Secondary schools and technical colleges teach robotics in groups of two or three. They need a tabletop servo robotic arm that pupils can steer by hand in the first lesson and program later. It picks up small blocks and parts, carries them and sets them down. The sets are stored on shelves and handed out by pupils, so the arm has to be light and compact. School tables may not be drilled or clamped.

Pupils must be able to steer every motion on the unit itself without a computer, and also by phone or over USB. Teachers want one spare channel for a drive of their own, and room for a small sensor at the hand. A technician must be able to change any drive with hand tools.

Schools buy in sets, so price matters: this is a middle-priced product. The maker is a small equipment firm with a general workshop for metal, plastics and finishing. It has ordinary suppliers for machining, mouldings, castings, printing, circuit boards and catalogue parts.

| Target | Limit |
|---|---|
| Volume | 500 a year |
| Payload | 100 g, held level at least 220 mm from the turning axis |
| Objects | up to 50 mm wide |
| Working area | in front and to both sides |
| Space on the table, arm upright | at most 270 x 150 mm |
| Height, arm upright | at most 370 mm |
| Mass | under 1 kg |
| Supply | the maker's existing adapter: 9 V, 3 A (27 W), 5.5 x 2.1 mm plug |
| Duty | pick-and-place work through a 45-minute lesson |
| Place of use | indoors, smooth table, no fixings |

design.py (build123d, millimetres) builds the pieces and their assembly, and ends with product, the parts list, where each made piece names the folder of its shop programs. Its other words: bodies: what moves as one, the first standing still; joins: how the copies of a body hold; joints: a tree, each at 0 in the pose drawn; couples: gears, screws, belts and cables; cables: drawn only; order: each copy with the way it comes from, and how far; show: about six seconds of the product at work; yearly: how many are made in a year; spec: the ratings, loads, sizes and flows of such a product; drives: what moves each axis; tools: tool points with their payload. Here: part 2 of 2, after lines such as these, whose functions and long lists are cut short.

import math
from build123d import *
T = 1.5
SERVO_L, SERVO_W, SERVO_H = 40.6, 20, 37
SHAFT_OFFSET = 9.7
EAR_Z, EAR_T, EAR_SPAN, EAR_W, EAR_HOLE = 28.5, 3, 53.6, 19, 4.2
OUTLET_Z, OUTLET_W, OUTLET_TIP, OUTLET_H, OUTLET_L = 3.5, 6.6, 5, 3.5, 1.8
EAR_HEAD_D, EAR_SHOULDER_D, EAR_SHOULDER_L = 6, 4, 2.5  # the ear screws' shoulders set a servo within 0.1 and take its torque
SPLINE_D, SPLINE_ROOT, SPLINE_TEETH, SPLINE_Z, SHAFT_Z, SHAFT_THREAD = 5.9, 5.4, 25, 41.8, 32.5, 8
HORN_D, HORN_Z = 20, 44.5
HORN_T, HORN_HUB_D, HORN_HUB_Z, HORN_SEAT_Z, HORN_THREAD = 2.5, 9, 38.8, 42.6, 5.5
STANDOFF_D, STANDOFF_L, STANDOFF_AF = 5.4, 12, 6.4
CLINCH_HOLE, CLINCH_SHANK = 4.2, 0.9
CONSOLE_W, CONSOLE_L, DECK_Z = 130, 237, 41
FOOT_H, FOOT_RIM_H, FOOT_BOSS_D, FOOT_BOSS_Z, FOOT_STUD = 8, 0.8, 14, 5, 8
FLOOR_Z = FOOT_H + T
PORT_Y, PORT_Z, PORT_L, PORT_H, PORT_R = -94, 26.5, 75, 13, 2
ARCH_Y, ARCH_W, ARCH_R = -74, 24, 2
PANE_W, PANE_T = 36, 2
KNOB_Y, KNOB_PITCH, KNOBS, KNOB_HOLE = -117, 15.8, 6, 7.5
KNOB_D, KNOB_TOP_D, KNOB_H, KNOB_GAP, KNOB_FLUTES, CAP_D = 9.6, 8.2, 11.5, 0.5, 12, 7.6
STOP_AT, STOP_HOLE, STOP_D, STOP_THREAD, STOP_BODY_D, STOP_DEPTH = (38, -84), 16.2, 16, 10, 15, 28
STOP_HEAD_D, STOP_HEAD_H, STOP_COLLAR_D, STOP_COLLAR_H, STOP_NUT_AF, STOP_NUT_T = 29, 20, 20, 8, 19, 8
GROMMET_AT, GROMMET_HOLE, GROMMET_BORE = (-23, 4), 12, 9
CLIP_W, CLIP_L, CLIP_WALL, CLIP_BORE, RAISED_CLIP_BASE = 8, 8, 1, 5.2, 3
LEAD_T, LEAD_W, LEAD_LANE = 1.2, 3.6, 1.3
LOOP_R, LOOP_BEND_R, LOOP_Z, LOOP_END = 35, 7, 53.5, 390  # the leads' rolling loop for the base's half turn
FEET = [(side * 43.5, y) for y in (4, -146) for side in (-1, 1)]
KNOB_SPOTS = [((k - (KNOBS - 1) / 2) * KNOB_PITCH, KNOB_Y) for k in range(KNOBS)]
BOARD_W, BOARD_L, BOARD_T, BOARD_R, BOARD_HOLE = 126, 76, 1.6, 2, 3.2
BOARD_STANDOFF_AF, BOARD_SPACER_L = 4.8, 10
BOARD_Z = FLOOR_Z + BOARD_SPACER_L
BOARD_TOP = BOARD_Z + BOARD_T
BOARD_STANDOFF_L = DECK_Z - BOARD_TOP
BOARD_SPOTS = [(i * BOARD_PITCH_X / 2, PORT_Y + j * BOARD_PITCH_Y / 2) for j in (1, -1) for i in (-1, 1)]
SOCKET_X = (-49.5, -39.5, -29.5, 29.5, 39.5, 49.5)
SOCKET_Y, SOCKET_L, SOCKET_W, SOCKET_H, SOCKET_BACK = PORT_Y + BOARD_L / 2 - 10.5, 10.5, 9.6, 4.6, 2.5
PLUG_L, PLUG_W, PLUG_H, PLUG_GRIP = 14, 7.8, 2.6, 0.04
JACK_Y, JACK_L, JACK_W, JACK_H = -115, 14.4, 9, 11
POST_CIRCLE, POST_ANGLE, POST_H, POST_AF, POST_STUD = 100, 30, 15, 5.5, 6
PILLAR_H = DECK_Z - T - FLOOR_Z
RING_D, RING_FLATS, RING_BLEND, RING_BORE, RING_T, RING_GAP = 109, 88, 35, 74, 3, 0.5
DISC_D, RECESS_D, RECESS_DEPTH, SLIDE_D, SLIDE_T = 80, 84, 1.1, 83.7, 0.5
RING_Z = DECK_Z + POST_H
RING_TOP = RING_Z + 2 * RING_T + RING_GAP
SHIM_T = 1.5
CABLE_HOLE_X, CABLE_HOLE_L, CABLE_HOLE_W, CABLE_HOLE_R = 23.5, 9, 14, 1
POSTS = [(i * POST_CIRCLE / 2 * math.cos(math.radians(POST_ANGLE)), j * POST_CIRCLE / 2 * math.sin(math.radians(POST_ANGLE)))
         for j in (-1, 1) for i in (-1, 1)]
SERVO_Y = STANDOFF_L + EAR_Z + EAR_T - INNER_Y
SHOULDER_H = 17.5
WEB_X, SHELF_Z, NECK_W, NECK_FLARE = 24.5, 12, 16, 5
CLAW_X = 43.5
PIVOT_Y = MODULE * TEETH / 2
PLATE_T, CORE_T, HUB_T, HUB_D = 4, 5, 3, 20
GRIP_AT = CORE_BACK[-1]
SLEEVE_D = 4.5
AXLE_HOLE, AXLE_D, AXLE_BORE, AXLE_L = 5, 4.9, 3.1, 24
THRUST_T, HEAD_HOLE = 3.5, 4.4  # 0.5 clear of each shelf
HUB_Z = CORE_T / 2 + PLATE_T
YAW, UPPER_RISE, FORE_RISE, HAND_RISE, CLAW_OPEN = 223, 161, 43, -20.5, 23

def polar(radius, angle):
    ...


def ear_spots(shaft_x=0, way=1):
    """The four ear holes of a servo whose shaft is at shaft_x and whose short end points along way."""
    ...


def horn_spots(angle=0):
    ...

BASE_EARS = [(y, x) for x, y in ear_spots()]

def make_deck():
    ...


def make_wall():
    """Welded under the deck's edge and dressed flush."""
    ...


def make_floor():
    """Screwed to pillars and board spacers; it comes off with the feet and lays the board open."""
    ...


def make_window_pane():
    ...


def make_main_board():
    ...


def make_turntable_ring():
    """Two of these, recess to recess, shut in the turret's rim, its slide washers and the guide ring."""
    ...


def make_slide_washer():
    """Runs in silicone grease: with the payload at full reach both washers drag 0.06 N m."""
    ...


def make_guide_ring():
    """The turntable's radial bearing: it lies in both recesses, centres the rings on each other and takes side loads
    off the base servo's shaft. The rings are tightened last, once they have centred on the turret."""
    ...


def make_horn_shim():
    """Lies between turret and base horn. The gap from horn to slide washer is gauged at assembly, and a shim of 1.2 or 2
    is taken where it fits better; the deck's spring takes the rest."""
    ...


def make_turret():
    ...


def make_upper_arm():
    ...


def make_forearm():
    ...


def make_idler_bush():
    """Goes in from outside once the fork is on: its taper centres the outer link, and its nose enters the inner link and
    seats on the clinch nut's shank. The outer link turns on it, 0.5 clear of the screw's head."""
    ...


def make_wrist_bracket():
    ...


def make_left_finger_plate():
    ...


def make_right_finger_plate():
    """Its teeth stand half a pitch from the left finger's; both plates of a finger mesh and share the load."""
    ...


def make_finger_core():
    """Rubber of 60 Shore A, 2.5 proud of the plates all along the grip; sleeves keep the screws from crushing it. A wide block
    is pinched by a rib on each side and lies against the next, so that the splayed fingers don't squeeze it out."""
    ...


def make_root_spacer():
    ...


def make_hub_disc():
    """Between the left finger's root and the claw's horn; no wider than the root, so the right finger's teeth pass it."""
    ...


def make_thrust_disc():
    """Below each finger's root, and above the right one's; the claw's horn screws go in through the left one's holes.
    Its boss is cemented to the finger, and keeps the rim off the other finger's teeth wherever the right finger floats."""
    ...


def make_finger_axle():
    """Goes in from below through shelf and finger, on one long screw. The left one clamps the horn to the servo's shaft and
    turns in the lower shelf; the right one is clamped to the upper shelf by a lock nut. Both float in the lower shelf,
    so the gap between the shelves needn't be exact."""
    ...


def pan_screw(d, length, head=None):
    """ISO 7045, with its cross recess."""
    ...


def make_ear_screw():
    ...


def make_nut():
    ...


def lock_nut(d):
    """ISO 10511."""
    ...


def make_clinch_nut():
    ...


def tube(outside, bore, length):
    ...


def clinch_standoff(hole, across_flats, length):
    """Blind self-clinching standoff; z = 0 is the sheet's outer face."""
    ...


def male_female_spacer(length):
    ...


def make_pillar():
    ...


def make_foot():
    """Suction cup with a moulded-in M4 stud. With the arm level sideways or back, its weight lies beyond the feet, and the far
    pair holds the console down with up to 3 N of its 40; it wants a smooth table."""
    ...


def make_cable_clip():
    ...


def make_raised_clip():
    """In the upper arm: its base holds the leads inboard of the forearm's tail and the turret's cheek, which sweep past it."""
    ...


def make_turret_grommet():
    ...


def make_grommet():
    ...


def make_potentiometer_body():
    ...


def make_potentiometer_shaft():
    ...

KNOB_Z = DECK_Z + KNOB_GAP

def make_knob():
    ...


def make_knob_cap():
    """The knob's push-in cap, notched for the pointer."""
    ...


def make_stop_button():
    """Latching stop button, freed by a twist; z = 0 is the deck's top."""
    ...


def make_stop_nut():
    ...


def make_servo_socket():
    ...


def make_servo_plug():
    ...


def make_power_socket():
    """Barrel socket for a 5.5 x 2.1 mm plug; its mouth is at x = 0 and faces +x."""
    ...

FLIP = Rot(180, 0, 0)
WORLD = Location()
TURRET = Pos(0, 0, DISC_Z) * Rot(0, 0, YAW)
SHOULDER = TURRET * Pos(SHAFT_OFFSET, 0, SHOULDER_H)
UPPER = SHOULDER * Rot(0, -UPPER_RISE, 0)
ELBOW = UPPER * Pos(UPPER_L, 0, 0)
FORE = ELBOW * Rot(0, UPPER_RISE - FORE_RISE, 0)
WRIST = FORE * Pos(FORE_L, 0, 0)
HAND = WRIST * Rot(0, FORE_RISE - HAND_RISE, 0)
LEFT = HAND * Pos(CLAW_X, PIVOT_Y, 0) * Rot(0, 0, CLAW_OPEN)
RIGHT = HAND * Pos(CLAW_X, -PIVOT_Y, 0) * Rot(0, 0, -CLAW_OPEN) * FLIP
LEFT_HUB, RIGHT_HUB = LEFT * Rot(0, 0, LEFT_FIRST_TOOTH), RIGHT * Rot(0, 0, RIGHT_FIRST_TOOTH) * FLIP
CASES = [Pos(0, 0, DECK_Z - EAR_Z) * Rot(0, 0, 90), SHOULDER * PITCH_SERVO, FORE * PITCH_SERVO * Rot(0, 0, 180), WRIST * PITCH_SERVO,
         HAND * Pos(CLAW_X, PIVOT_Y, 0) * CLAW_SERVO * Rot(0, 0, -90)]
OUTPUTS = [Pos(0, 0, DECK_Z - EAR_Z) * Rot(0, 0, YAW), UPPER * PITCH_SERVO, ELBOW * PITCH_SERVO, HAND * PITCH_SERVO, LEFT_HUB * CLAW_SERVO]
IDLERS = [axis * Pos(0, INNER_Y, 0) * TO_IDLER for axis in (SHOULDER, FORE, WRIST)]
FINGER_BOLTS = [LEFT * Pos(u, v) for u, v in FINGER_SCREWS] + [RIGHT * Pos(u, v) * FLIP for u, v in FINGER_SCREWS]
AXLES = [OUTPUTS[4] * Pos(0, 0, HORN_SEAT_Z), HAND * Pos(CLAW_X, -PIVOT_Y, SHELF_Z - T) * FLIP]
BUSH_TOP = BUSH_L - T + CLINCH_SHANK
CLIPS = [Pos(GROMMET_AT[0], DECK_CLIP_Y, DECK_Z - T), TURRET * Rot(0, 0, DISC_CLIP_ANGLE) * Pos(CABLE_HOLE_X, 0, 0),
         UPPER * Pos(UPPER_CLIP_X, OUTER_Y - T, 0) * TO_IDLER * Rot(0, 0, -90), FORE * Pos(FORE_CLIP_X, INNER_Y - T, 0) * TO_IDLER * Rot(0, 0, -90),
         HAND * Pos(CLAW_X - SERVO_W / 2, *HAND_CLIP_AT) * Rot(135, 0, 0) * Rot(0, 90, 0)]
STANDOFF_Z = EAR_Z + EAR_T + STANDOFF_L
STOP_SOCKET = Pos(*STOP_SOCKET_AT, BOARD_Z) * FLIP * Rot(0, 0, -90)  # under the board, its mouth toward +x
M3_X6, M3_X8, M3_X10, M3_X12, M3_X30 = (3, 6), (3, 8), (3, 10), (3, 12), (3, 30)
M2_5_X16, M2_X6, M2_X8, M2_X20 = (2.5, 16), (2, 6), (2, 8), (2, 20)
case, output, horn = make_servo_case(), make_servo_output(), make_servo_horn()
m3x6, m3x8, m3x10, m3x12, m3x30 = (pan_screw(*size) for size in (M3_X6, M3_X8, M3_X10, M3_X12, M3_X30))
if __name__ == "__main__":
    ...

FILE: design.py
    m2_5x16, m2x6, m2x8, m2x20 = (pan_screw(*size) for size in (M2_5_X16, M2_X6, M2_X8, M2_X20))
    ring, slide, bush, core = make_turntable_ring(), make_slide_washer(), make_idler_bush(), make_finger_core()
    left_plate, right_plate = make_left_finger_plate(), make_right_finger_plate()
    root_spacer, thrust_disc, axle = make_root_spacer(), make_thrust_disc(), make_finger_axle()
    servo_standoff = clinch_standoff(STANDOFF_D, STANDOFF_AF, STANDOFF_L)
    board_standoff = clinch_standoff(CLINCH_HOLE, BOARD_STANDOFF_AF, BOARD_STANDOFF_L)
    post, board_spacer, pillar = male_female_spacer(POST_H), male_female_spacer(BOARD_SPACER_L), make_pillar()
    nut, m3_nut, m4_nut, clinch_nut, foot = make_nut(), lock_nut(3), lock_nut(4), make_clinch_nut(), make_foot()
    washer, sleeve = tube(7, 3.2, RING_GAP), tube(SLEEVE_D, 2.7, CORE_T)
    pot_body, pot_shaft, knob, cap = make_potentiometer_body(), make_potentiometer_shaft(), make_knob(), make_knob_cap()
    socket, plug, clip, ear_screw = make_servo_socket(), make_servo_plug(), make_cable_clip(), make_ear_screw()
    assembly = Compound(children=[
        WORLD * make_deck(),  # Deck-1
        WORLD * make_wall(),  # Wall-1
        Pos(0, 0, FOOT_H) * make_floor(),  # Floor-1
        Pos(0, ARCH_Y, DECK_Z - T - PANE_T) * make_window_pane(),  # Window pane-1
        Pos(*GROMMET_AT, DECK_Z - T / 2) * make_grommet(),  # Grommet-1
        Pos(*STOP_AT, DECK_Z) * make_stop_button(),  # Stop button-1
        Pos(*STOP_AT, DECK_Z - T) * FLIP * make_stop_nut(),  # Stop nut-1
        STOP_SOCKET * socket,  # Stop socket-1
        STOP_SOCKET * plug,  # Stop plug-1
        *[place * clip for place in CLIPS[:2] + CLIPS[3:]],  # Cable clip
        CLIPS[2] * make_raised_clip(),  # Raised clip-1
        *[Pos(x, y, 0) * foot for x, y in FEET],  # Foot
        *[Pos(x, y, FLOOR_Z) * m4_nut for x, y in FEET],  # Foot nut
        *[Pos(x, y, FOOT_H) * FLIP * m3x6 for x, y in POSTS + BOARD_SPOTS],  # Floor screw
        *[Pos(x, y, FLOOR_Z) * pillar for x, y in POSTS],  # Pillar
        *[Pos(x, y, DECK_Z) * post for x, y in POSTS],  # Post
        *[Pos(x, y, DECK_Z) * FLIP * board_standoff for x, y in BOARD_SPOTS],  # Board standoff
        *[Pos(x, y, BOARD_Z) * FLIP * board_spacer for x, y in BOARD_SPOTS],  # Board spacer
        Pos(0, PORT_Y, BOARD_Z) * make_main_board(),  # Main board-1
        Pos(BOARD_W / 2, JACK_Y, BOARD_TOP) * make_power_socket(),  # Power socket-1
        *[Pos(x, SOCKET_Y, BOARD_TOP) * socket for x in SOCKET_X],  # Servo socket
        *[Pos(x, SOCKET_Y, BOARD_TOP) * plug for x in SOCKET_X[:-1]],  # Servo plug
        *[Pos(x, y, BOARD_TOP) * pot_body for x, y in KNOB_SPOTS],  # Potentiometer
        *[Pos(x, y, BOARD_TOP) * pot_shaft for x, y in KNOB_SPOTS],  # Potentiometer shaft
        *[Pos(x, y, KNOB_Z) * knob for x, y in KNOB_SPOTS],  # Knob
        *[Pos(x, y, KNOB_Z + KNOB_H) * cap for x, y in KNOB_SPOTS],  # Knob cap
        *[Pos(x, y, DECK_Z + EAR_T) * m3x10 for x, y in BASE_EARS],  # Base servo screw
        *[Pos(x, y, DECK_Z - T) * FLIP * m3_nut for x, y in BASE_EARS],  # Lock nut
        Pos(0, 0, RING_Z) * ring,  # Turntable ring-1
        Pos(0, 0, RING_TOP) * FLIP * ring,  # Turntable ring-2
        Pos(0, 0, RING_Z + RING_T - RECESS_DEPTH) * slide,  # Slide washer-1
        Pos(0, 0, RING_TOP - RING_T + RECESS_DEPTH - SLIDE_T) * slide,  # Slide washer-2
        Pos(0, 0, RING_Z + RING_T - RECESS_DEPTH + SLIDE_T) * make_guide_ring(),  # Guide ring-1
        *[Pos(x, y, RING_Z + RING_T) * washer for x, y in POSTS],  # Ring washer
        *[Pos(x, y, RING_TOP) * m3x12 for x, y in POSTS],  # Ring screw
        *[place * case for place in CASES],  # Servo case
        *[place * output for place in OUTPUTS],  # Servo output
        *[place * horn for place in OUTPUTS],  # Servo horn
        *[place * Pos(0, 0, HORN_SEAT_Z) * m3x8 for place in OUTPUTS[:4]],  # Horn centre screw
        *[TURRET * Pos(x, y, T) * m2x8 for x, y in horn_spots()],  # Base horn screw
        *[place * Pos(x, y, HORN_Z + T) * m2x6 for place in OUTPUTS[1:4] for x, y in horn_spots()],  # Horn screw
        *[place * Pos(x, y, STANDOFF_Z) * FLIP * servo_standoff for place in CASES[1:] for x, y in ear_spots()],  # Servo standoff
        *[place * Pos(x, y, EAR_Z) * FLIP * ear_screw for place in CASES[1:] for x, y in ear_spots()],  # Ear screw
        TURRET * Pos(0, 0, -SHIM_T) * make_horn_shim(),  # Horn shim-1
        TURRET * make_turret(),  # Turret-1
        TURRET * Pos(CABLE_HOLE_X, 0, T / 2) * make_turret_grommet(),  # Turret grommet-1
        UPPER * make_upper_arm(),  # Upper arm-1
        FORE * make_forearm(),  # Forearm-1
        HAND * make_wrist_bracket(),  # Wrist bracket-1
        *[place * Pos(0, 0, -T) * FLIP * clinch_nut for place in IDLERS],  # Clinch nut
        *[place * Pos(0, 0, BUSH_TOP) * FLIP * bush for place in IDLERS],  # Idler bush
        *[place * Pos(0, 0, BUSH_TOP) * m3x6 for place in IDLERS],  # Idler screw
        *[LEFT * Pos(0, 0, z) * left_plate for z in (-HUB_Z, CORE_T / 2)],  # Left finger plate
        *[RIGHT * Pos(0, 0, z) * right_plate for z in (CORE_T / 2, -HUB_Z)],  # Right finger plate
        *[finger * Pos(0, 0, -CORE_T / 2) * core for finger in (LEFT, RIGHT)],  # Finger core
        *[hub * Pos(0, 0, -CORE_T / 2) * root_spacer for hub in (LEFT_HUB, RIGHT_HUB)],  # Root spacer
        LEFT_HUB * Pos(0, 0, HUB_Z) * make_hub_disc(),  # Hub disc-1
        *[hub * Pos(0, 0, HUB_Z + THRUST_T) * FLIP * thrust_disc for hub in (LEFT_HUB * FLIP, RIGHT_HUB * FLIP, RIGHT_HUB)],  # Thrust disc
        *[LEFT_HUB * FLIP * Pos(x, y, HUB_Z) * m2x20 for x, y in horn_spots()],  # Claw horn screw
        *[place * Pos(0, 0, -CORE_T / 2) * sleeve for place in FINGER_BOLTS],  # Core sleeve
        *[place * Pos(0, 0, HUB_Z) * m2_5x16 for place in FINGER_BOLTS],  # Finger screw
        *[place * Pos(0, 0, -HUB_Z) * FLIP * nut for place in FINGER_BOLTS],  # Finger nut
        *[place * axle for place in AXLES],  # Finger axle
        *[place * Pos(0, 0, AXLE_L) * m3x30 for place in AXLES],  # Axle screw
        HAND * Pos(CLAW_X, -PIVOT_Y, SHELF_Z) * m3_nut,  # Axle nut-1
    ])


# ---------------------------------------------------------------- product

def spot(frame, x=0, y=0, z=0):
    return [round(v, 3) for v in (frame * Pos(x, y, z)).position]


def way(frame, x, y, z):
    return [round(v, 5) for v in (frame * Pos(x, y, z)).position - frame.position]


def copies(name, first, last=None):
    return [f"{name}-{k}" for k in range(first, (last or first) + 1)]


def put(names, frame=WORLD, *moves):
    """A step of assembly; the moves lead from the pieces' place outward, in the frame's axes."""
    step = {"put": names if isinstance(names, list) else [names]}
    if len(moves) == 1:
        length = Vector(*moves[0]).length
        step.update({"from": way(frame, *(v / length for v in moves[0])), "travel": round(length, 1)})
    elif moves:
        step["path"] = [way(frame, *move) for move in moves]
    return step


def thread(d, start, end, male=False, at=(0, 0)):
    return {"male": male, "d": d, "pitch": {2: 0.4, 3: 0.5, 4: 0.7, 16: 1}[d], "from": [*at, start], "to": [*at, end]}


def made(folder, material, finish, **more):
    return {"folder": folder, "material": material, "finish": finish, **more}


def screw(size, finish="zinc steel", locked=False):
    return {"bought": "ISO7045 M%gx%g" % size + ", nylon patch" * locked, "finish": finish}


def output_parts(k):
    return [f"Servo output-{k}", f"Servo horn-{k}", f"Horn centre screw-{k}" if k < 5 else "Axle screw-1"]


def servo_parts(k):
    return [f"Servo case-{k}", *copies("Servo standoff", 4 * k - 7, 4 * k - 4), *copies("Ear screw", 4 * k - 7, 4 * k - 4)]


def idler_parts(k):
    return [f"Clinch nut-{k}", f"Idler bush-{k}", f"Idler screw-{k}"]


def servo(k):
    return [f"Servo case-{k}", f"Servo output-{k}"]


def hinge(name, on, moves, frame, axis, pose, low, high):
    return {"name": name, "type": "hinge", "on": on, "moves": moves, "at": spot(frame), "axis": way(frame, *axis), "range": [low - pose, high - pose]}


def finger_stack(side, k):
    """A finger's root from below."""
    return [f"Thrust disc-{k}", f"{side} finger plate-1", f"Root spacer-{k}", f"{side} finger plate-2", "Hub disc-1" if k == 1 else "Thrust disc-3"]


def finger_parts(side, k):
    return [*finger_stack(side, k), f"Finger core-{k}", *[name for piece in ("Core sleeve", "Finger screw", "Finger nut") for name in copies(piece, 2 * k - 1, 2 * k)]]


def finger_steps(side, k):
    bolts, (under, lower, spacer, upper, over) = (2 * k - 1, 2 * k), finger_stack(side, k)
    return [put(under), put(lower, HAND, (0, 0, 20)), put([spacer, f"Finger core-{k}"], HAND, (0, 0, 20)),
            put(copies("Core sleeve", *bolts), HAND, (0, 0, 20)), put(upper, HAND, (0, 0, 20)), put(over, HAND, (0, 0, 20)),
            put(copies("Finger screw", *bolts), HAND, (0, 0, 25)), put(copies("Finger nut", *bolts), HAND, (0, 0, -15))]


ALUMINIUM, BAR, BRASS, ACETAL, ABS, RUBBER = "aluminium 5052-H32", "aluminium 6061-T6", "brass C360", "acetal (POM)", "ABS", "rubber EPDM"
WHITE, WHITE_PLASTIC, BLACK_PLASTIC, CASE_GREY, ORANGE = "white paint", "white plastic", "black plastic", "#38383a plastic", "#f07828 plastic"
SERVO = "digital servo 40.6 x 20 x 41.8, 5 V, 0.78 N m stall, 300 deg, nylon gears, slip clutch, potentiometer feedback"
POT = "potentiometer 10k linear, 9 mm, upright, 6 mm flatted shaft, 300 deg"
KNOB = "fluted push-on knob 9.6 x 12 with cap, for a 6 mm flatted shaft"
STOP = "latching stop button 16 mm with nut M16 x 1, red head 29 mm, twist to release, 1 closed contact, at most 28 behind its head"
PITCH_AXIS = (0, -1, 0)
UP, DOWN = (0, 0, 40), (0, 0, -40)
X, Y, Z, BACK_X, BACK_Y, BACK_Z = (1, 0, 0), (0, 1, 0), (0, 0, 1), (-1, 0, 0), (0, -1, 0), (0, 0, -1)
OUTLET_SHORT, OUTLET_FAR = SERVO_L / 2 - SHAFT_OFFSET + OUTLET_L / 2, -SERVO_L / 2 - SHAFT_OFFSET - OUTLET_L / 2
LEAD_Y = SERVO_Y + 0.4 + LEAD_W / 2  # the leads' middle between a servo's bottom and the clinch nut
ELBOW_LANE, CLAW_LANE, WRIST_LANE, SHOULDER_LANE = 1, 0, -1, -2


def run(body, frame, *stations):
    """Places (point, heading) of a lead on one body, in that frame."""
    return [[body, spot(frame, *point), way(frame, *Vector(*heading).normalized())] for point, heading in stations]


def bundle(body, frame, lane, *stations):
    """The same for one of several flat leads that lie face to face: (the bundle's middle, heading, way in which they are stacked)."""
    return run(body, frame, *[(Vector(*point) + Vector(*stack).normalized() * lane * LEAD_LANE, heading) for point, heading, stack in stations])


def from_plug(k):
    return run("console", WORLD, ((SOCKET_X[k], SOCKET_Y + SOCKET_BACK + PLUG_L, BOARD_TOP + SOCKET_H / 2), Y))


def into_outlet(body, k, short_end):
    return run(body, CASES[k], ((OUTLET_SHORT, 0, OUTLET_Z), BACK_X) if short_end else ((OUTLET_FAR, 0, OUTLET_Z), X))


def through_clip(body, k, lane, stack, depth, heading=1, base=CLIP_WALL):
    return bundle(body, CLIPS[k], lane, *[((0, end * heading * CLIP_L / 2, -base - depth / 2), (0, heading, 0), stack) for end in (-1, 1)])


def up_to_turret(lane):
    """Four leads: through the deck's clip and grommet, on edge round a rolling loop, then flat through the disc's clip and grommet."""
    (x, y), lane = GROMMET_AT, lane + 0.5

    def about(radius, angle, sense):
        return (*polar(radius, angle), LOOP_Z), (*polar(sense, angle + 90), 0), (*polar(-sense, angle), 0)

    turn = Pos(0, 0, LOOP_Z) * Rot(0, 0, LOOP_END) * Pos(LOOP_R - LOOP_BEND_R, 0, 0)
    return (through_clip("console", 0, lane, Z, CLIP_BORE)
            + bundle("console", WORLD, lane, ((x, y - 6, DECK_Z - 10), Y, Z), ((x, y, DECK_Z - 4), Z, BACK_Y), ((x, y, DECK_Z + 1), Z, (-1, -3, 0)),
                     ((x - 2, y - 6, DECK_Z + 7), (-1, -3, 0), BACK_Z), *[about(LOOP_R, angle, 1) for angle in range(240, LOOP_END + 1, 50)])
            + bundle("console", turn, lane, ((0, LOOP_BEND_R, 0), BACK_X, BACK_Y), ((-LOOP_BEND_R, 0, 0), BACK_Y, X))
            + bundle("console", WORLD, lane, about(LOOP_R - 2 * LOOP_BEND_R, LOOP_END - 50, -1))
            + through_clip("turret", 1, lane, Z, CLIP_BORE, -1)
            + bundle("turret", TURRET * Pos(CABLE_HOLE_X, 0, 0), lane, ((0, 1, -4.5), BACK_Y, Z), ((0, -4.5, 1), Z, Y), ((0, 1, 6.5), Y, BACK_Z)))


def over_axis(before, frame_before, after, frame_after, turn, lane, radius=9):
    """The leads' width lies along the joint's axis, so they bend the easy way. The middle of their arc lies on the axis, and
    they keep their length within 2.5 mm, which they have to spare between two clips."""
    along, aside = polar(radius, abs(turn) / 2)[::-1]
    aside = -math.copysign(radius - aside, turn)
    return (bundle(before, frame_before, lane, ((-along, LEAD_Y, aside), X, Z))
            + bundle(before, frame_before * Rot(0, -turn / 2, 0), lane, ((0, LEAD_Y, 0), X, Z))
            + bundle(after, frame_after, lane, ((along, LEAD_Y, aside), X, Z)))


def up_to_forearm(lane):
    """Three leads, 3.6 x 3.8 together: between the servos' bottoms and the idler plates, past shoulder and elbow."""
    return (up_to_turret(lane)
            + bundle("turret", TURRET, lane, ((CABLE_HOLE_X, LEAD_Y - 11, 4.5), Y, BACK_Z), ((CABLE_HOLE_X - 8.5, LEAD_Y, 3.7), BACK_X, BACK_Z))
            + over_axis("turret", SHOULDER * Rot(0, -70, 0), "upper arm", UPPER, UPPER_RISE - 70, lane)
            + through_clip("upper arm", 2, lane, X, LEAD_W, base=RAISED_CLIP_BASE)
            + over_axis("upper arm", ELBOW, "forearm", FORE, FORE_RISE - UPPER_RISE, lane)
            + through_clip("forearm", 3, lane, X, LEAD_W))


OUTLET_Y = SERVO_Y - OUTLET_Z
LEADS = [
    from_plug(3) + run("console", WORLD, ((22, -43, 22), BACK_X), ((7, -43, 17), BACK_X)) + into_outlet("console", 0, False),
    from_plug(4) + run("console", WORLD, ((30, -40, 27), BACK_X), ((-11, -40, 29), BACK_X)) + up_to_turret(SHOULDER_LANE)
    + run("turret", TURRET, ((27, 7, 11), (1, 1, 1)), ((28, OUTLET_Y - 1.5, SHOULDER_H - 1.5), (-0.6, 0.7, 0.5))) + into_outlet("turret", 1, True),
    from_plug(2) + up_to_forearm(ELBOW_LANE)
    + run("forearm", FORE, ((50, 19, 6), (0, -1, 3)), ((45, 15, 10.5), (-3, -1, 0)), ((38, OUTLET_Y - 1, 3), (-1, 0, -1))) + into_outlet("forearm", 2, False),
    from_plug(1) + up_to_forearm(WRIST_LANE)
    + run("forearm", FORE, ((50, 19, -6), (0, -1, -3)), ((45, 15, -10.5), (-3, -1, 0)), ((40, 13, -5), Z), ((46, OUTLET_Y - 0.5, 0), X))
    + into_outlet("forearm", 3, False),
    from_plug(0) + up_to_forearm(CLAW_LANE) + over_axis("forearm", WRIST, "hand", HAND, HAND_RISE - FORE_RISE, CLAW_LANE)
    + run("hand", HAND, ((19, LEAD_Y, 10), (0.6, 0, 1))) + through_clip("hand", 4, CLAW_LANE, Z, LEAD_T)
    + run("hand", HAND, ((31.5, -18, 49), (0.1, -1, 0.2)), ((37, -26, 50.5), X)) + into_outlet("hand", 4, False),
    # The stop button's, under the board
    run("console", STOP_SOCKET, ((0, SOCKET_BACK + PLUG_L, SOCKET_H / 2), Y))
    + run("console", Pos(*STOP_AT, BOARD_Z - SOCKET_H / 2), ((*polar(STOP_BODY_D / 2, 225), 0), (1, 1, 0))),
]

product = {
    "name": "Tabletop servo robot arm with gripper",
    "yearly": 500,
    "pieces": {
        "Deck": made("deck", ALUMINIUM, WHITE),
        "Wall": made("wall", ALUMINIUM, WHITE),
        "Floor": made("floor", ALUMINIUM, WHITE),
        "Window pane": made("window_pane", "acrylic", "#c8560f plastic"),
        "Main board": made("main_board", "FR4", "red plastic"),
        "Turntable ring": made("turntable_ring", ALUMINIUM, WHITE),
        "Slide washer": made("slide_washer", ACETAL, WHITE_PLASTIC),
        "Guide ring": made("guide_ring", ACETAL, BLACK_PLASTIC),
        "Horn shim": made("horn_shim", ALUMINIUM, "aluminium"),
        "Turret": made("turret", ALUMINIUM, WHITE),
        "Upper arm": made("upper_arm", ALUMINIUM, WHITE),
        "Forearm": made("forearm", ALUMINIUM, WHITE),
        "Wrist bracket": made("wrist_bracket", ALUMINIUM, WHITE),
        "Idler bush": made("idler_bush", BRASS, "brass"),
        "Left finger plate": made("left_finger_plate", ABS, WHITE_PLASTIC),
        "Right finger plate": made("right_finger_plate", ABS, WHITE_PLASTIC),
        "Finger core": made("finger_core", RUBBER, "black rubber"),
        "Root spacer": made("root_spacer", ABS, WHITE_PLASTIC),
        "Hub disc": made("hub_disc", ABS, CASE_GREY),
        "Thrust disc": made("thrust_disc", ABS, CASE_GREY),
        "Finger axle": made("finger_axle", BAR, "aluminium"),
        "Servo case": {"bought": SERVO, "finish": CASE_GREY, "grams": 44},
        "Servo output": {"bought": SERVO, "finish": BLACK_PLASTIC, "grams": 1, "threads": [thread(3, SPLINE_Z, SPLINE_Z - SHAFT_THREAD)]},
        "Servo horn": {"bought": "round servo horn 20 mm, 25 teeth, 4 x M2 on 14", "material": "PA6-GF30", "finish": BLACK_PLASTIC, "grams": 1.2,
                       "threads": [thread(2, HORN_Z, HORN_Z - HORN_THREAD, at=at) for at in horn_spots()]},
        "Servo standoff": {"bought": "self-clinching blind standoff BSOA-3.5M3-12", "material": "aluminium 7075-T6", "finish": WHITE, "grams": 0.6,
                           "threads": [thread(3, STANDOFF_L, STANDOFF_L - 8)]},
        "Board standoff": {"bought": "self-clinching blind standoff BSO-M3-20", "finish": "zinc steel", "grams": 1.7,
                           "threads": [thread(3, BOARD_STANDOFF_L, BOARD_STANDOFF_L - 8)]},
        "Post": {"bought": "hexagon spacer M3 x 15, male-female, coated white", "material": BAR, "finish": WHITE, "grams": 1,
                 "threads": [thread(3, 0, -POST_STUD, male=True), thread(3, POST_H, POST_H - 7)]},
        "Pillar": {"bought": "hexagon spacer M3 x 30, female-female", "material": BAR, "finish": "aluminium", "grams": 1.8,
                   "threads": [thread(3, 0, 8), thread(3, PILLAR_H, PILLAR_H - 8)]},
        "Board spacer": {"bought": "hexagon spacer M3 x 10, male-female", "material": BAR, "finish": "aluminium", "grams": 0.7,
                         "threads": [thread(3, 0, -POST_STUD, male=True), thread(3, BOARD_SPACER_L, BOARD_SPACER_L - 7)]},
        "Core sleeve": {"bought": "round spacer 2.7 x 4.5 x 5", "material": BAR, "finish": "aluminium", "grams": 0.2},
        "Potentiometer": {"bought": POT, "finish": "#2a6a4a plastic", "grams": 2},
        "Potentiometer shaft": {"bought": POT, "finish": BLACK_PLASTIC, "grams": 0.8},
        "Knob": {"bought": KNOB, "material": "ABS", "finish": CASE_GREY, "grams": 0.5},
        "Knob cap": {"bought": KNOB, "material": "ABS", "finish": ORANGE, "grams": 0.1},
        "Power socket": {"bought": "barrel socket PJ-102AH 5.5 x 2.1, 24 V 5 A", "finish": BLACK_PLASTIC, "grams": 1.5},
        "Servo socket": {"bought": "keyed right-angle header, 3 pins at 2.54, 3 A", "finish": BLACK_PLASTIC, "grams": 0.4},
        "Servo plug": {"bought": "keyed servo plug, 3 pins at 2.54, 3 A", "finish": BLACK_PLASTIC, "grams": 0.4},
        "Stop button": {"bought": STOP, "material": "PA6-GF30", "finish": "red plastic", "grams": 14,
                        "threads": [thread(STOP_D, 0, -STOP_THREAD, male=True)]},
        "Stop nut": {"bought": STOP, "material": "PA6-GF30", "finish": BLACK_PLASTIC, "grams": 1, "threads": [thread(STOP_D, 0, STOP_NUT_T)]},
        "Stop socket": {"bought": "keyed right-angle header, 3 pins at 2.54, 3 A", "finish": BLACK_PLASTIC, "grams": 0.4},
        "Stop plug": {"bought": "keyed servo plug, 3 pins at 2.54, 3 A", "finish": BLACK_PLASTIC, "grams": 0.4},
        "Grommet": {"bought": "cable grommet 9 x 12 x 1.5", "material": "rubber", "finish": "black rubber", "grams": 0.6},
        "Turret grommet": {"bought": "rectangular cable grommet 9 x 14 for 1.5 sheet, white", "material": "rubber", "finish": WHITE_PLASTIC, "grams": 0.3},
        "Cable clip": {"bought": "self-adhesive cable clip 8 x 8, with ratchet lid", "material": "PA6", "finish": WHITE_PLASTIC, "grams": 0.2},
        "Raised clip": {"bought": "self-adhesive cable clip 8 x 8, base 3 high, with ratchet lid", "material": "PA6", "finish": WHITE_PLASTIC,
                        "grams": 0.3},
        "Foot": {"bought": "suction cup 35 mm with steel stud M4 x 8, holds 20 N", "material": "PVC", "finish": "black rubber", "grams": 4.5,
                 "threads": [thread(4, FOOT_H, FOOT_H + FOOT_STUD, male=True)]},
        "Foot nut": {"bought": "ISO10511 M4"},
        "Clinch nut": {"bought": "CLINCH M3"},
        "Lock nut": {"bought": "ISO10511 M3"},
        "Finger nut": {"bought": "ISO4032 M2.5"},
        "Ring washer": {"bought": "ISO7089 M3"},
        "Axle nut": {"bought": "ISO10511 M3"},
        "Floor screw": screw(M3_X6),
        "Idler screw": screw(M3_X6, locked=True),
        "Axle screw": screw(M3_X30, locked=True),
        "Horn centre screw": screw(M3_X8),
        "Ear screw": {"bought": "pan head shoulder screw M3 x 8, shoulder 4 x 2.5, cross recess PH1, nylon patch", "finish": "blackened steel",
                      "material": "bolt steel 23MnB4", "grams": 0.9, "threads": [thread(3, -EAR_SHOULDER_L, -M3_X8[1], male=True)]},
        "Base servo screw": screw(M3_X10),
        "Ring screw": screw(M3_X12, locked=True),
        "Finger screw": screw(M2_5_X16, "blackened steel", locked=True),
        "Horn screw": screw(M2_X6),
        "Base horn screw": screw(M2_X8),
        "Claw horn screw": screw(M2_X20),
    },
    "bodies": {
        "console": ["Deck-1"],
        "turret": ["Turret-1", "Horn shim-1", "Turret grommet-1", "Cable clip-2", *output_parts(1), *copies("Base horn screw", 1, 4),
                   *servo_parts(2), *idler_parts(1)],
        "upper arm": ["Upper arm-1", "Raised clip-1", *output_parts(2), *output_parts(3), *copies("Horn screw", 1, 8)],
        "forearm": ["Forearm-1", "Cable clip-3", *servo_parts(3), *servo_parts(4), *idler_parts(2), *idler_parts(3)],
        "hand": ["Wrist bracket-1", "Cable clip-4", *output_parts(4), *copies("Horn screw", 9, 12), *servo_parts(5), "Finger axle-2",
                 "Axle screw-2", "Axle nut-1"],
        "left finger": [*finger_parts("Left", 1), *output_parts(5), "Finger axle-1", *copies("Claw horn screw", 1, 4)],
        "right finger": finger_parts("Right", 2),
        **{f"knob {k}": [f"Potentiometer shaft-{k}", f"Knob-{k}", f"Knob cap-{k}"] for k in range(1, KNOBS + 1)},
    },
    "joins": [
        ["Wall-1", "Deck-1", "weld"],  # TIG along the outer corner, dressed before coating
        ["Window pane-1", "Deck-1", "glue"],  # acrylic transfer tape
        ["Grommet-1", "Deck-1", "snap"],
        ["Turret grommet-1", "Turret-1", "snap"],
        *[[f"Cable clip-{k}", on, "glue"] for k, on in enumerate(("Deck-1", "Turret-1", "Forearm-1", "Servo case-5"), 1)],  # self-adhesive
        ["Raised clip-1", "Upper arm-1", "glue"],  # self-adhesive
        # ABS cement, stacked on a jig's pins through bore and screw holes: a finger goes between the shelves as one piece
        *[[*pair, "glue"] for stack in (finger_stack("Left", 1), finger_stack("Right", 2)) for pair in zip(stack, stack[1:])],
        # Clinch parts go into the bent pieces before the powder coat. Twelve servo standoffs lie only 4 to 5 from an edge, so
        #   the press tool has a nest that backs that edge. The wrist bracket's four stand head down on a bar anvil, 20 x 8,
        #   that passes right through between the shelves, and a hollow punch presses the shelf onto them from above.
        #   They hold by the sheet's flow into their undercut, not by a press fit
        *[[name, "Deck-1", "press"] for name in copies("Board standoff", 1, 4)],
        *[[name, "Turret-1", "press"] for name in copies("Servo standoff", 1, 4) + copies("Clinch nut", 1)],
        *[[name, "Forearm-1", "press"] for name in copies("Servo standoff", 5, 12) + copies("Clinch nut", 2, 3)],
        *[[name, "Wrist bracket-1", "press"] for name in copies("Servo standoff", 13, 16)],
        *[[name, "Main board-1", "solder"] for name in copies("Potentiometer", 1, KNOBS) + copies("Servo socket", 1, 6) + ["Power socket-1", "Stop socket-1"]],
        *[[f"Servo plug-{k}", f"Servo socket-{k}", "press"] for k in range(1, 6)],  # held by their contacts' friction
        ["Stop plug-1", "Stop socket-1", "press"],
        *[[f"Knob-{k}", f"Potentiometer shaft-{k}", "press"] for k in range(1, KNOBS + 1)],
    ],
    # The ranges are the firmware's limits; there are no stops. Some poses within them bring the claw onto deck or table,
    #   and the servos' clutches then slip. At the shoulder's lowest the upper arm passes 1.2 over the ring screws' heads.
    "joints": [
        hinge("base", "console", "turret", TURRET, (0, 0, 1), YAW, 180, 360),
        hinge("shoulder", "turret", "upper arm", SHOULDER, PITCH_AXIS, UPPER_RISE, 5, UPPER_RISE),
        hinge("elbow", "upper arm", "forearm", ELBOW, PITCH_AXIS, FORE_RISE - UPPER_RISE, -135, 45),
        hinge("wrist", "forearm", "hand", WRIST, PITCH_AXIS, HAND_RISE - FORE_RISE, -90, 90),
        hinge("claw", "hand", "left finger", LEFT, (0, 0, 1), CLAW_OPEN, 0, 40),
        {"name": "right finger", "type": "hinge", "on": "hand", "moves": "right finger", "at": spot(RIGHT), "axis": way(HAND, 0, 0, 1)},
        *[hinge(f"knob {k}", "console", f"knob {k}", Pos(x, y, KNOB_Z), (0, 0, 1), 0, -150, 150) for k, (x, y) in enumerate(KNOB_SPOTS, 1)],
    ],
    "couples": [{"follows": "right finger", "drive": "claw", "ratio": -1, "between": ["Right finger plate-1", "Left finger plate-1"]}],
    "drives": [{"joint": joint, "by": servo(k), "rated": 0.12, "peak": 0.78, "speed": 350}
               for k, joint in enumerate(("base", "shoulder", "elbow", "wrist", "claw"), 1)],
    "tools": [{"on": "Finger core-1", "at": spot(LEFT, *GRIP_AT), "payload_kg": 0.1}],
    # Supply: the maker's 9 V 3 A adapter feeds the power socket; behind fuse, two-way surge diode and reverse-polarity switch
    #   the slide switch starts both converters, and so cuts all drives. The stop button's closed
    #   contact carries the large converter's enable line, which a resistor holds off: pressed, or with its lead off, it cuts the 5 V rail.
    # 5 V 4.2 A, from the large converter: servo sockets and motor driver, each behind a resettable fuse of 1.75 A, and the general
    #   ports behind 0.5 A. A stalled servo draws 1.65 A; plugs and leads (3 x 22 AWG, flat: ground, supply, signal) bear 3 A.
    #   The payload at full reach with the claw stalled on it takes 4.1 A. The controller starts the servos in turn; if more
    #   start or stall at once, a shunt amplifier lowers this rail (to 3.6 V with all five stalled), and the adapter stays within 3 A.
    # 3.3 V 0.5 A, from a converter of its own on the 9 V inlet or USB: wireless module, USB bridge, shunt amplifier and the six
    #   potentiometers, all on the board. It stays up whatever the servos draw.
    # The servos are bought with leads of their own length, 700 at most, so there are no extensions. Each has all three wires,
    "cables": [{"d": LEAD_T, "finish": "black rubber", "through": lead} for lead in LEADS],
    "order": [
        put("Deck-1"),
        put("Wall-1", WORLD, DOWN),
        put(copies("Board standoff", 1, 4), WORLD, UP),
        put(["Window pane-1", "Cable clip-1"], WORLD, DOWN),
        put("Grommet-1", WORLD, UP),
        put("Stop button-1", WORLD, UP),
        put("Stop nut-1", WORLD, DOWN),
        put(servo(1), WORLD, UP),
        put(copies("Base servo screw", 1, 4), WORLD, UP),
        put(copies("Lock nut", 1, 4), WORLD, DOWN),
        put(copies("Post", 1, 4), WORLD, UP),
        put(copies("Pillar", 1, 4), WORLD, DOWN),
        put("Servo horn-1", WORLD, UP),
        put("Horn centre screw-1", WORLD, UP),
        put("Turntable ring-1", WORLD, UP),
        put(["Slide washer-1", "Horn shim-1", *copies("Ring washer", 1, 4)], WORLD, UP),
        put("Guide ring-1", WORLD, UP),
        {"group": "turret", "steps": [
            put("Turret-1"),
            put(copies("Servo standoff", 1, 4), TURRET, (0, -30, 0)),
            put("Clinch nut-1", TURRET, (0, -10, 0), UP),
            put("Turret grommet-1", WORLD, UP),
            put("Cable clip-2", WORLD, DOWN)]},
        put("@turret", WORLD, UP),
        put(copies("Base horn screw", 1, 4), WORLD, UP),
        put("Slide washer-2", TURRET, (0, 0, 1.5), (0, -3, 0), UP),
        put("Turntable ring-2", TURRET, (0, 0, 1.3), (0, -3, 0), UP),
        put(copies("Ring screw", 1, 4), WORLD, UP),
        put(servo(2), TURRET, (0, 3, 0), UP),
        put(copies("Ear screw", 1, 4), TURRET, (0, 14, 0), UP),
        put("Servo horn-2", TURRET, (0, -40, 0)),
        {"group": "upper arm", "steps": [put("Upper arm-1"), put("Raised clip-1", UPPER, (0, -10, 0), DOWN)]},
        put("@upper arm", UPPER, (80, 0, 0)),
        put("Idler bush-1", UPPER, (0, 40, 0)),
        put("Idler screw-1", UPPER, (0, 40, 0)),
        put(["Horn centre screw-2", *copies("Horn screw", 1, 4)], UPPER, (0, -40, 0)),
        {"group": "forearm", "steps": [
            put("Forearm-1"),
            put(copies("Servo standoff", 5, 12), FORE, (0, -30, 0)),
            put(copies("Clinch nut", 2, 3), FORE, (0, -10, 0), DOWN),
            put(servo(3), FORE, (0, 3, 0), DOWN),
            put(servo(4), FORE, (0, 3, 0), DOWN),
            put(copies("Ear screw", 5, 12), FORE, (0, 14, 0), DOWN),
            put("Cable clip-3", FORE, (0, -3, 0), DOWN),
            put(copies("Servo horn", 3, 4), FORE, (0, -30, 0))]},
        put("@forearm", FORE, (70, 0, 0)),
        put("Idler bush-2", FORE, (0, 40, 0)),
        put("Idler screw-2", FORE, (0, 40, 0)),
        put(["Horn centre screw-3", *copies("Horn screw", 5, 8)], FORE, (0, -40, 0)),
        {"group": "left finger", "steps": finger_steps("Left", 1)},
        {"group": "right finger", "steps": finger_steps("Right", 2)},
        {"group": "claw servo", "steps": [put(servo(5)), put("Servo horn-5", HAND, DOWN), put("Cable clip-4", HAND, (-20, 0, 0))]},
        {"group": "hand", "steps": [
            put("Wrist bracket-1"),
            put(copies("Servo standoff", 13, 16), HAND, (0, 0, -12.2), (50, 0, 0)),
            put("@right finger", HAND, (0, -40, 0)),
            put("Finger axle-2", HAND, DOWN),
            put("Axle screw-2", HAND, DOWN),
            put("Axle nut-1", HAND, (0, 0, 60)),
            put("@claw servo", HAND, (0, 0, 60)),
            put(copies("Ear screw", 13, 16), HAND, UP),
            put("@left finger", HAND, (0, 40, 0)),
            put("Finger axle-1", HAND, DOWN),
            put("Axle screw-1", HAND, DOWN),
            put(copies("Claw horn screw", 1, 4), HAND, DOWN)]},
        put("@hand", HAND, (60, 0, 0)),
        put("Idler bush-3", HAND, (0, 40, 0)),
        put("Idler screw-3", HAND, (0, 40, 0)),
        put(["Horn centre screw-4", *copies("Horn screw", 9, 12)], HAND, (0, -40, 0)),
        {"group": "board", "steps": [
            put("Main board-1"),
            put(["Power socket-1", *copies("Servo socket", 1, 6)], WORLD, UP),
            put("Stop socket-1", WORLD, DOWN),
            *[put([f"Potentiometer-{k}", f"Potentiometer shaft-{k}"], WORLD, UP) for k in range(1, KNOBS + 1)]]},
        put("@board", WORLD, (0, 0, -60)),
        put(copies("Board spacer", 1, 4), WORLD, DOWN),
        put(copies("Servo plug", 1, 5), WORLD, (0, 10, 0), DOWN),
        put("Stop plug-1", WORLD, (10, 0, 0), DOWN),

        {"group": "floor", "steps": [put("Floor-1"), put(copies("Foot", 1, 4), WORLD, DOWN), put(copies("Foot nut", 1, 4), WORLD, UP)]},
        put("@floor", WORLD, DOWN),
        put(copies("Floor screw", 1, 8), WORLD, DOWN),
        *[put([f"Knob-{k}", f"Knob cap-{k}"], WORLD, UP) for k in range(1, KNOBS + 1)],
    ],
    "show": [
        {"move": {"base": -35, "shoulder": -70, "elbow": 45, "wrist": 15, "claw": 15}, "seconds": 1.2},
        {"move": {"shoulder": -104, "elbow": 52, "wrist": 14}, "seconds": 0.7},
        {"move": {"claw": -8}, "seconds": 0.5},
        {"move": {"shoulder": -65, "elbow": 75, "wrist": 30}, "seconds": 0.7},
        {"move": {"base": 125}, "seconds": 1.2},
        {"move": {"shoulder": -104, "elbow": 52, "wrist": 14}, "seconds": 0.7},
        {"move": {"claw": 15}, "seconds": 0.4},
        {"move": {"base": 0, "shoulder": 0, "elbow": 0, "wrist": 0, "claw": 0}, "seconds": 1.3},
    ],
    "spec": {"grams": 879, "volts": 9, "watts": 27},
}
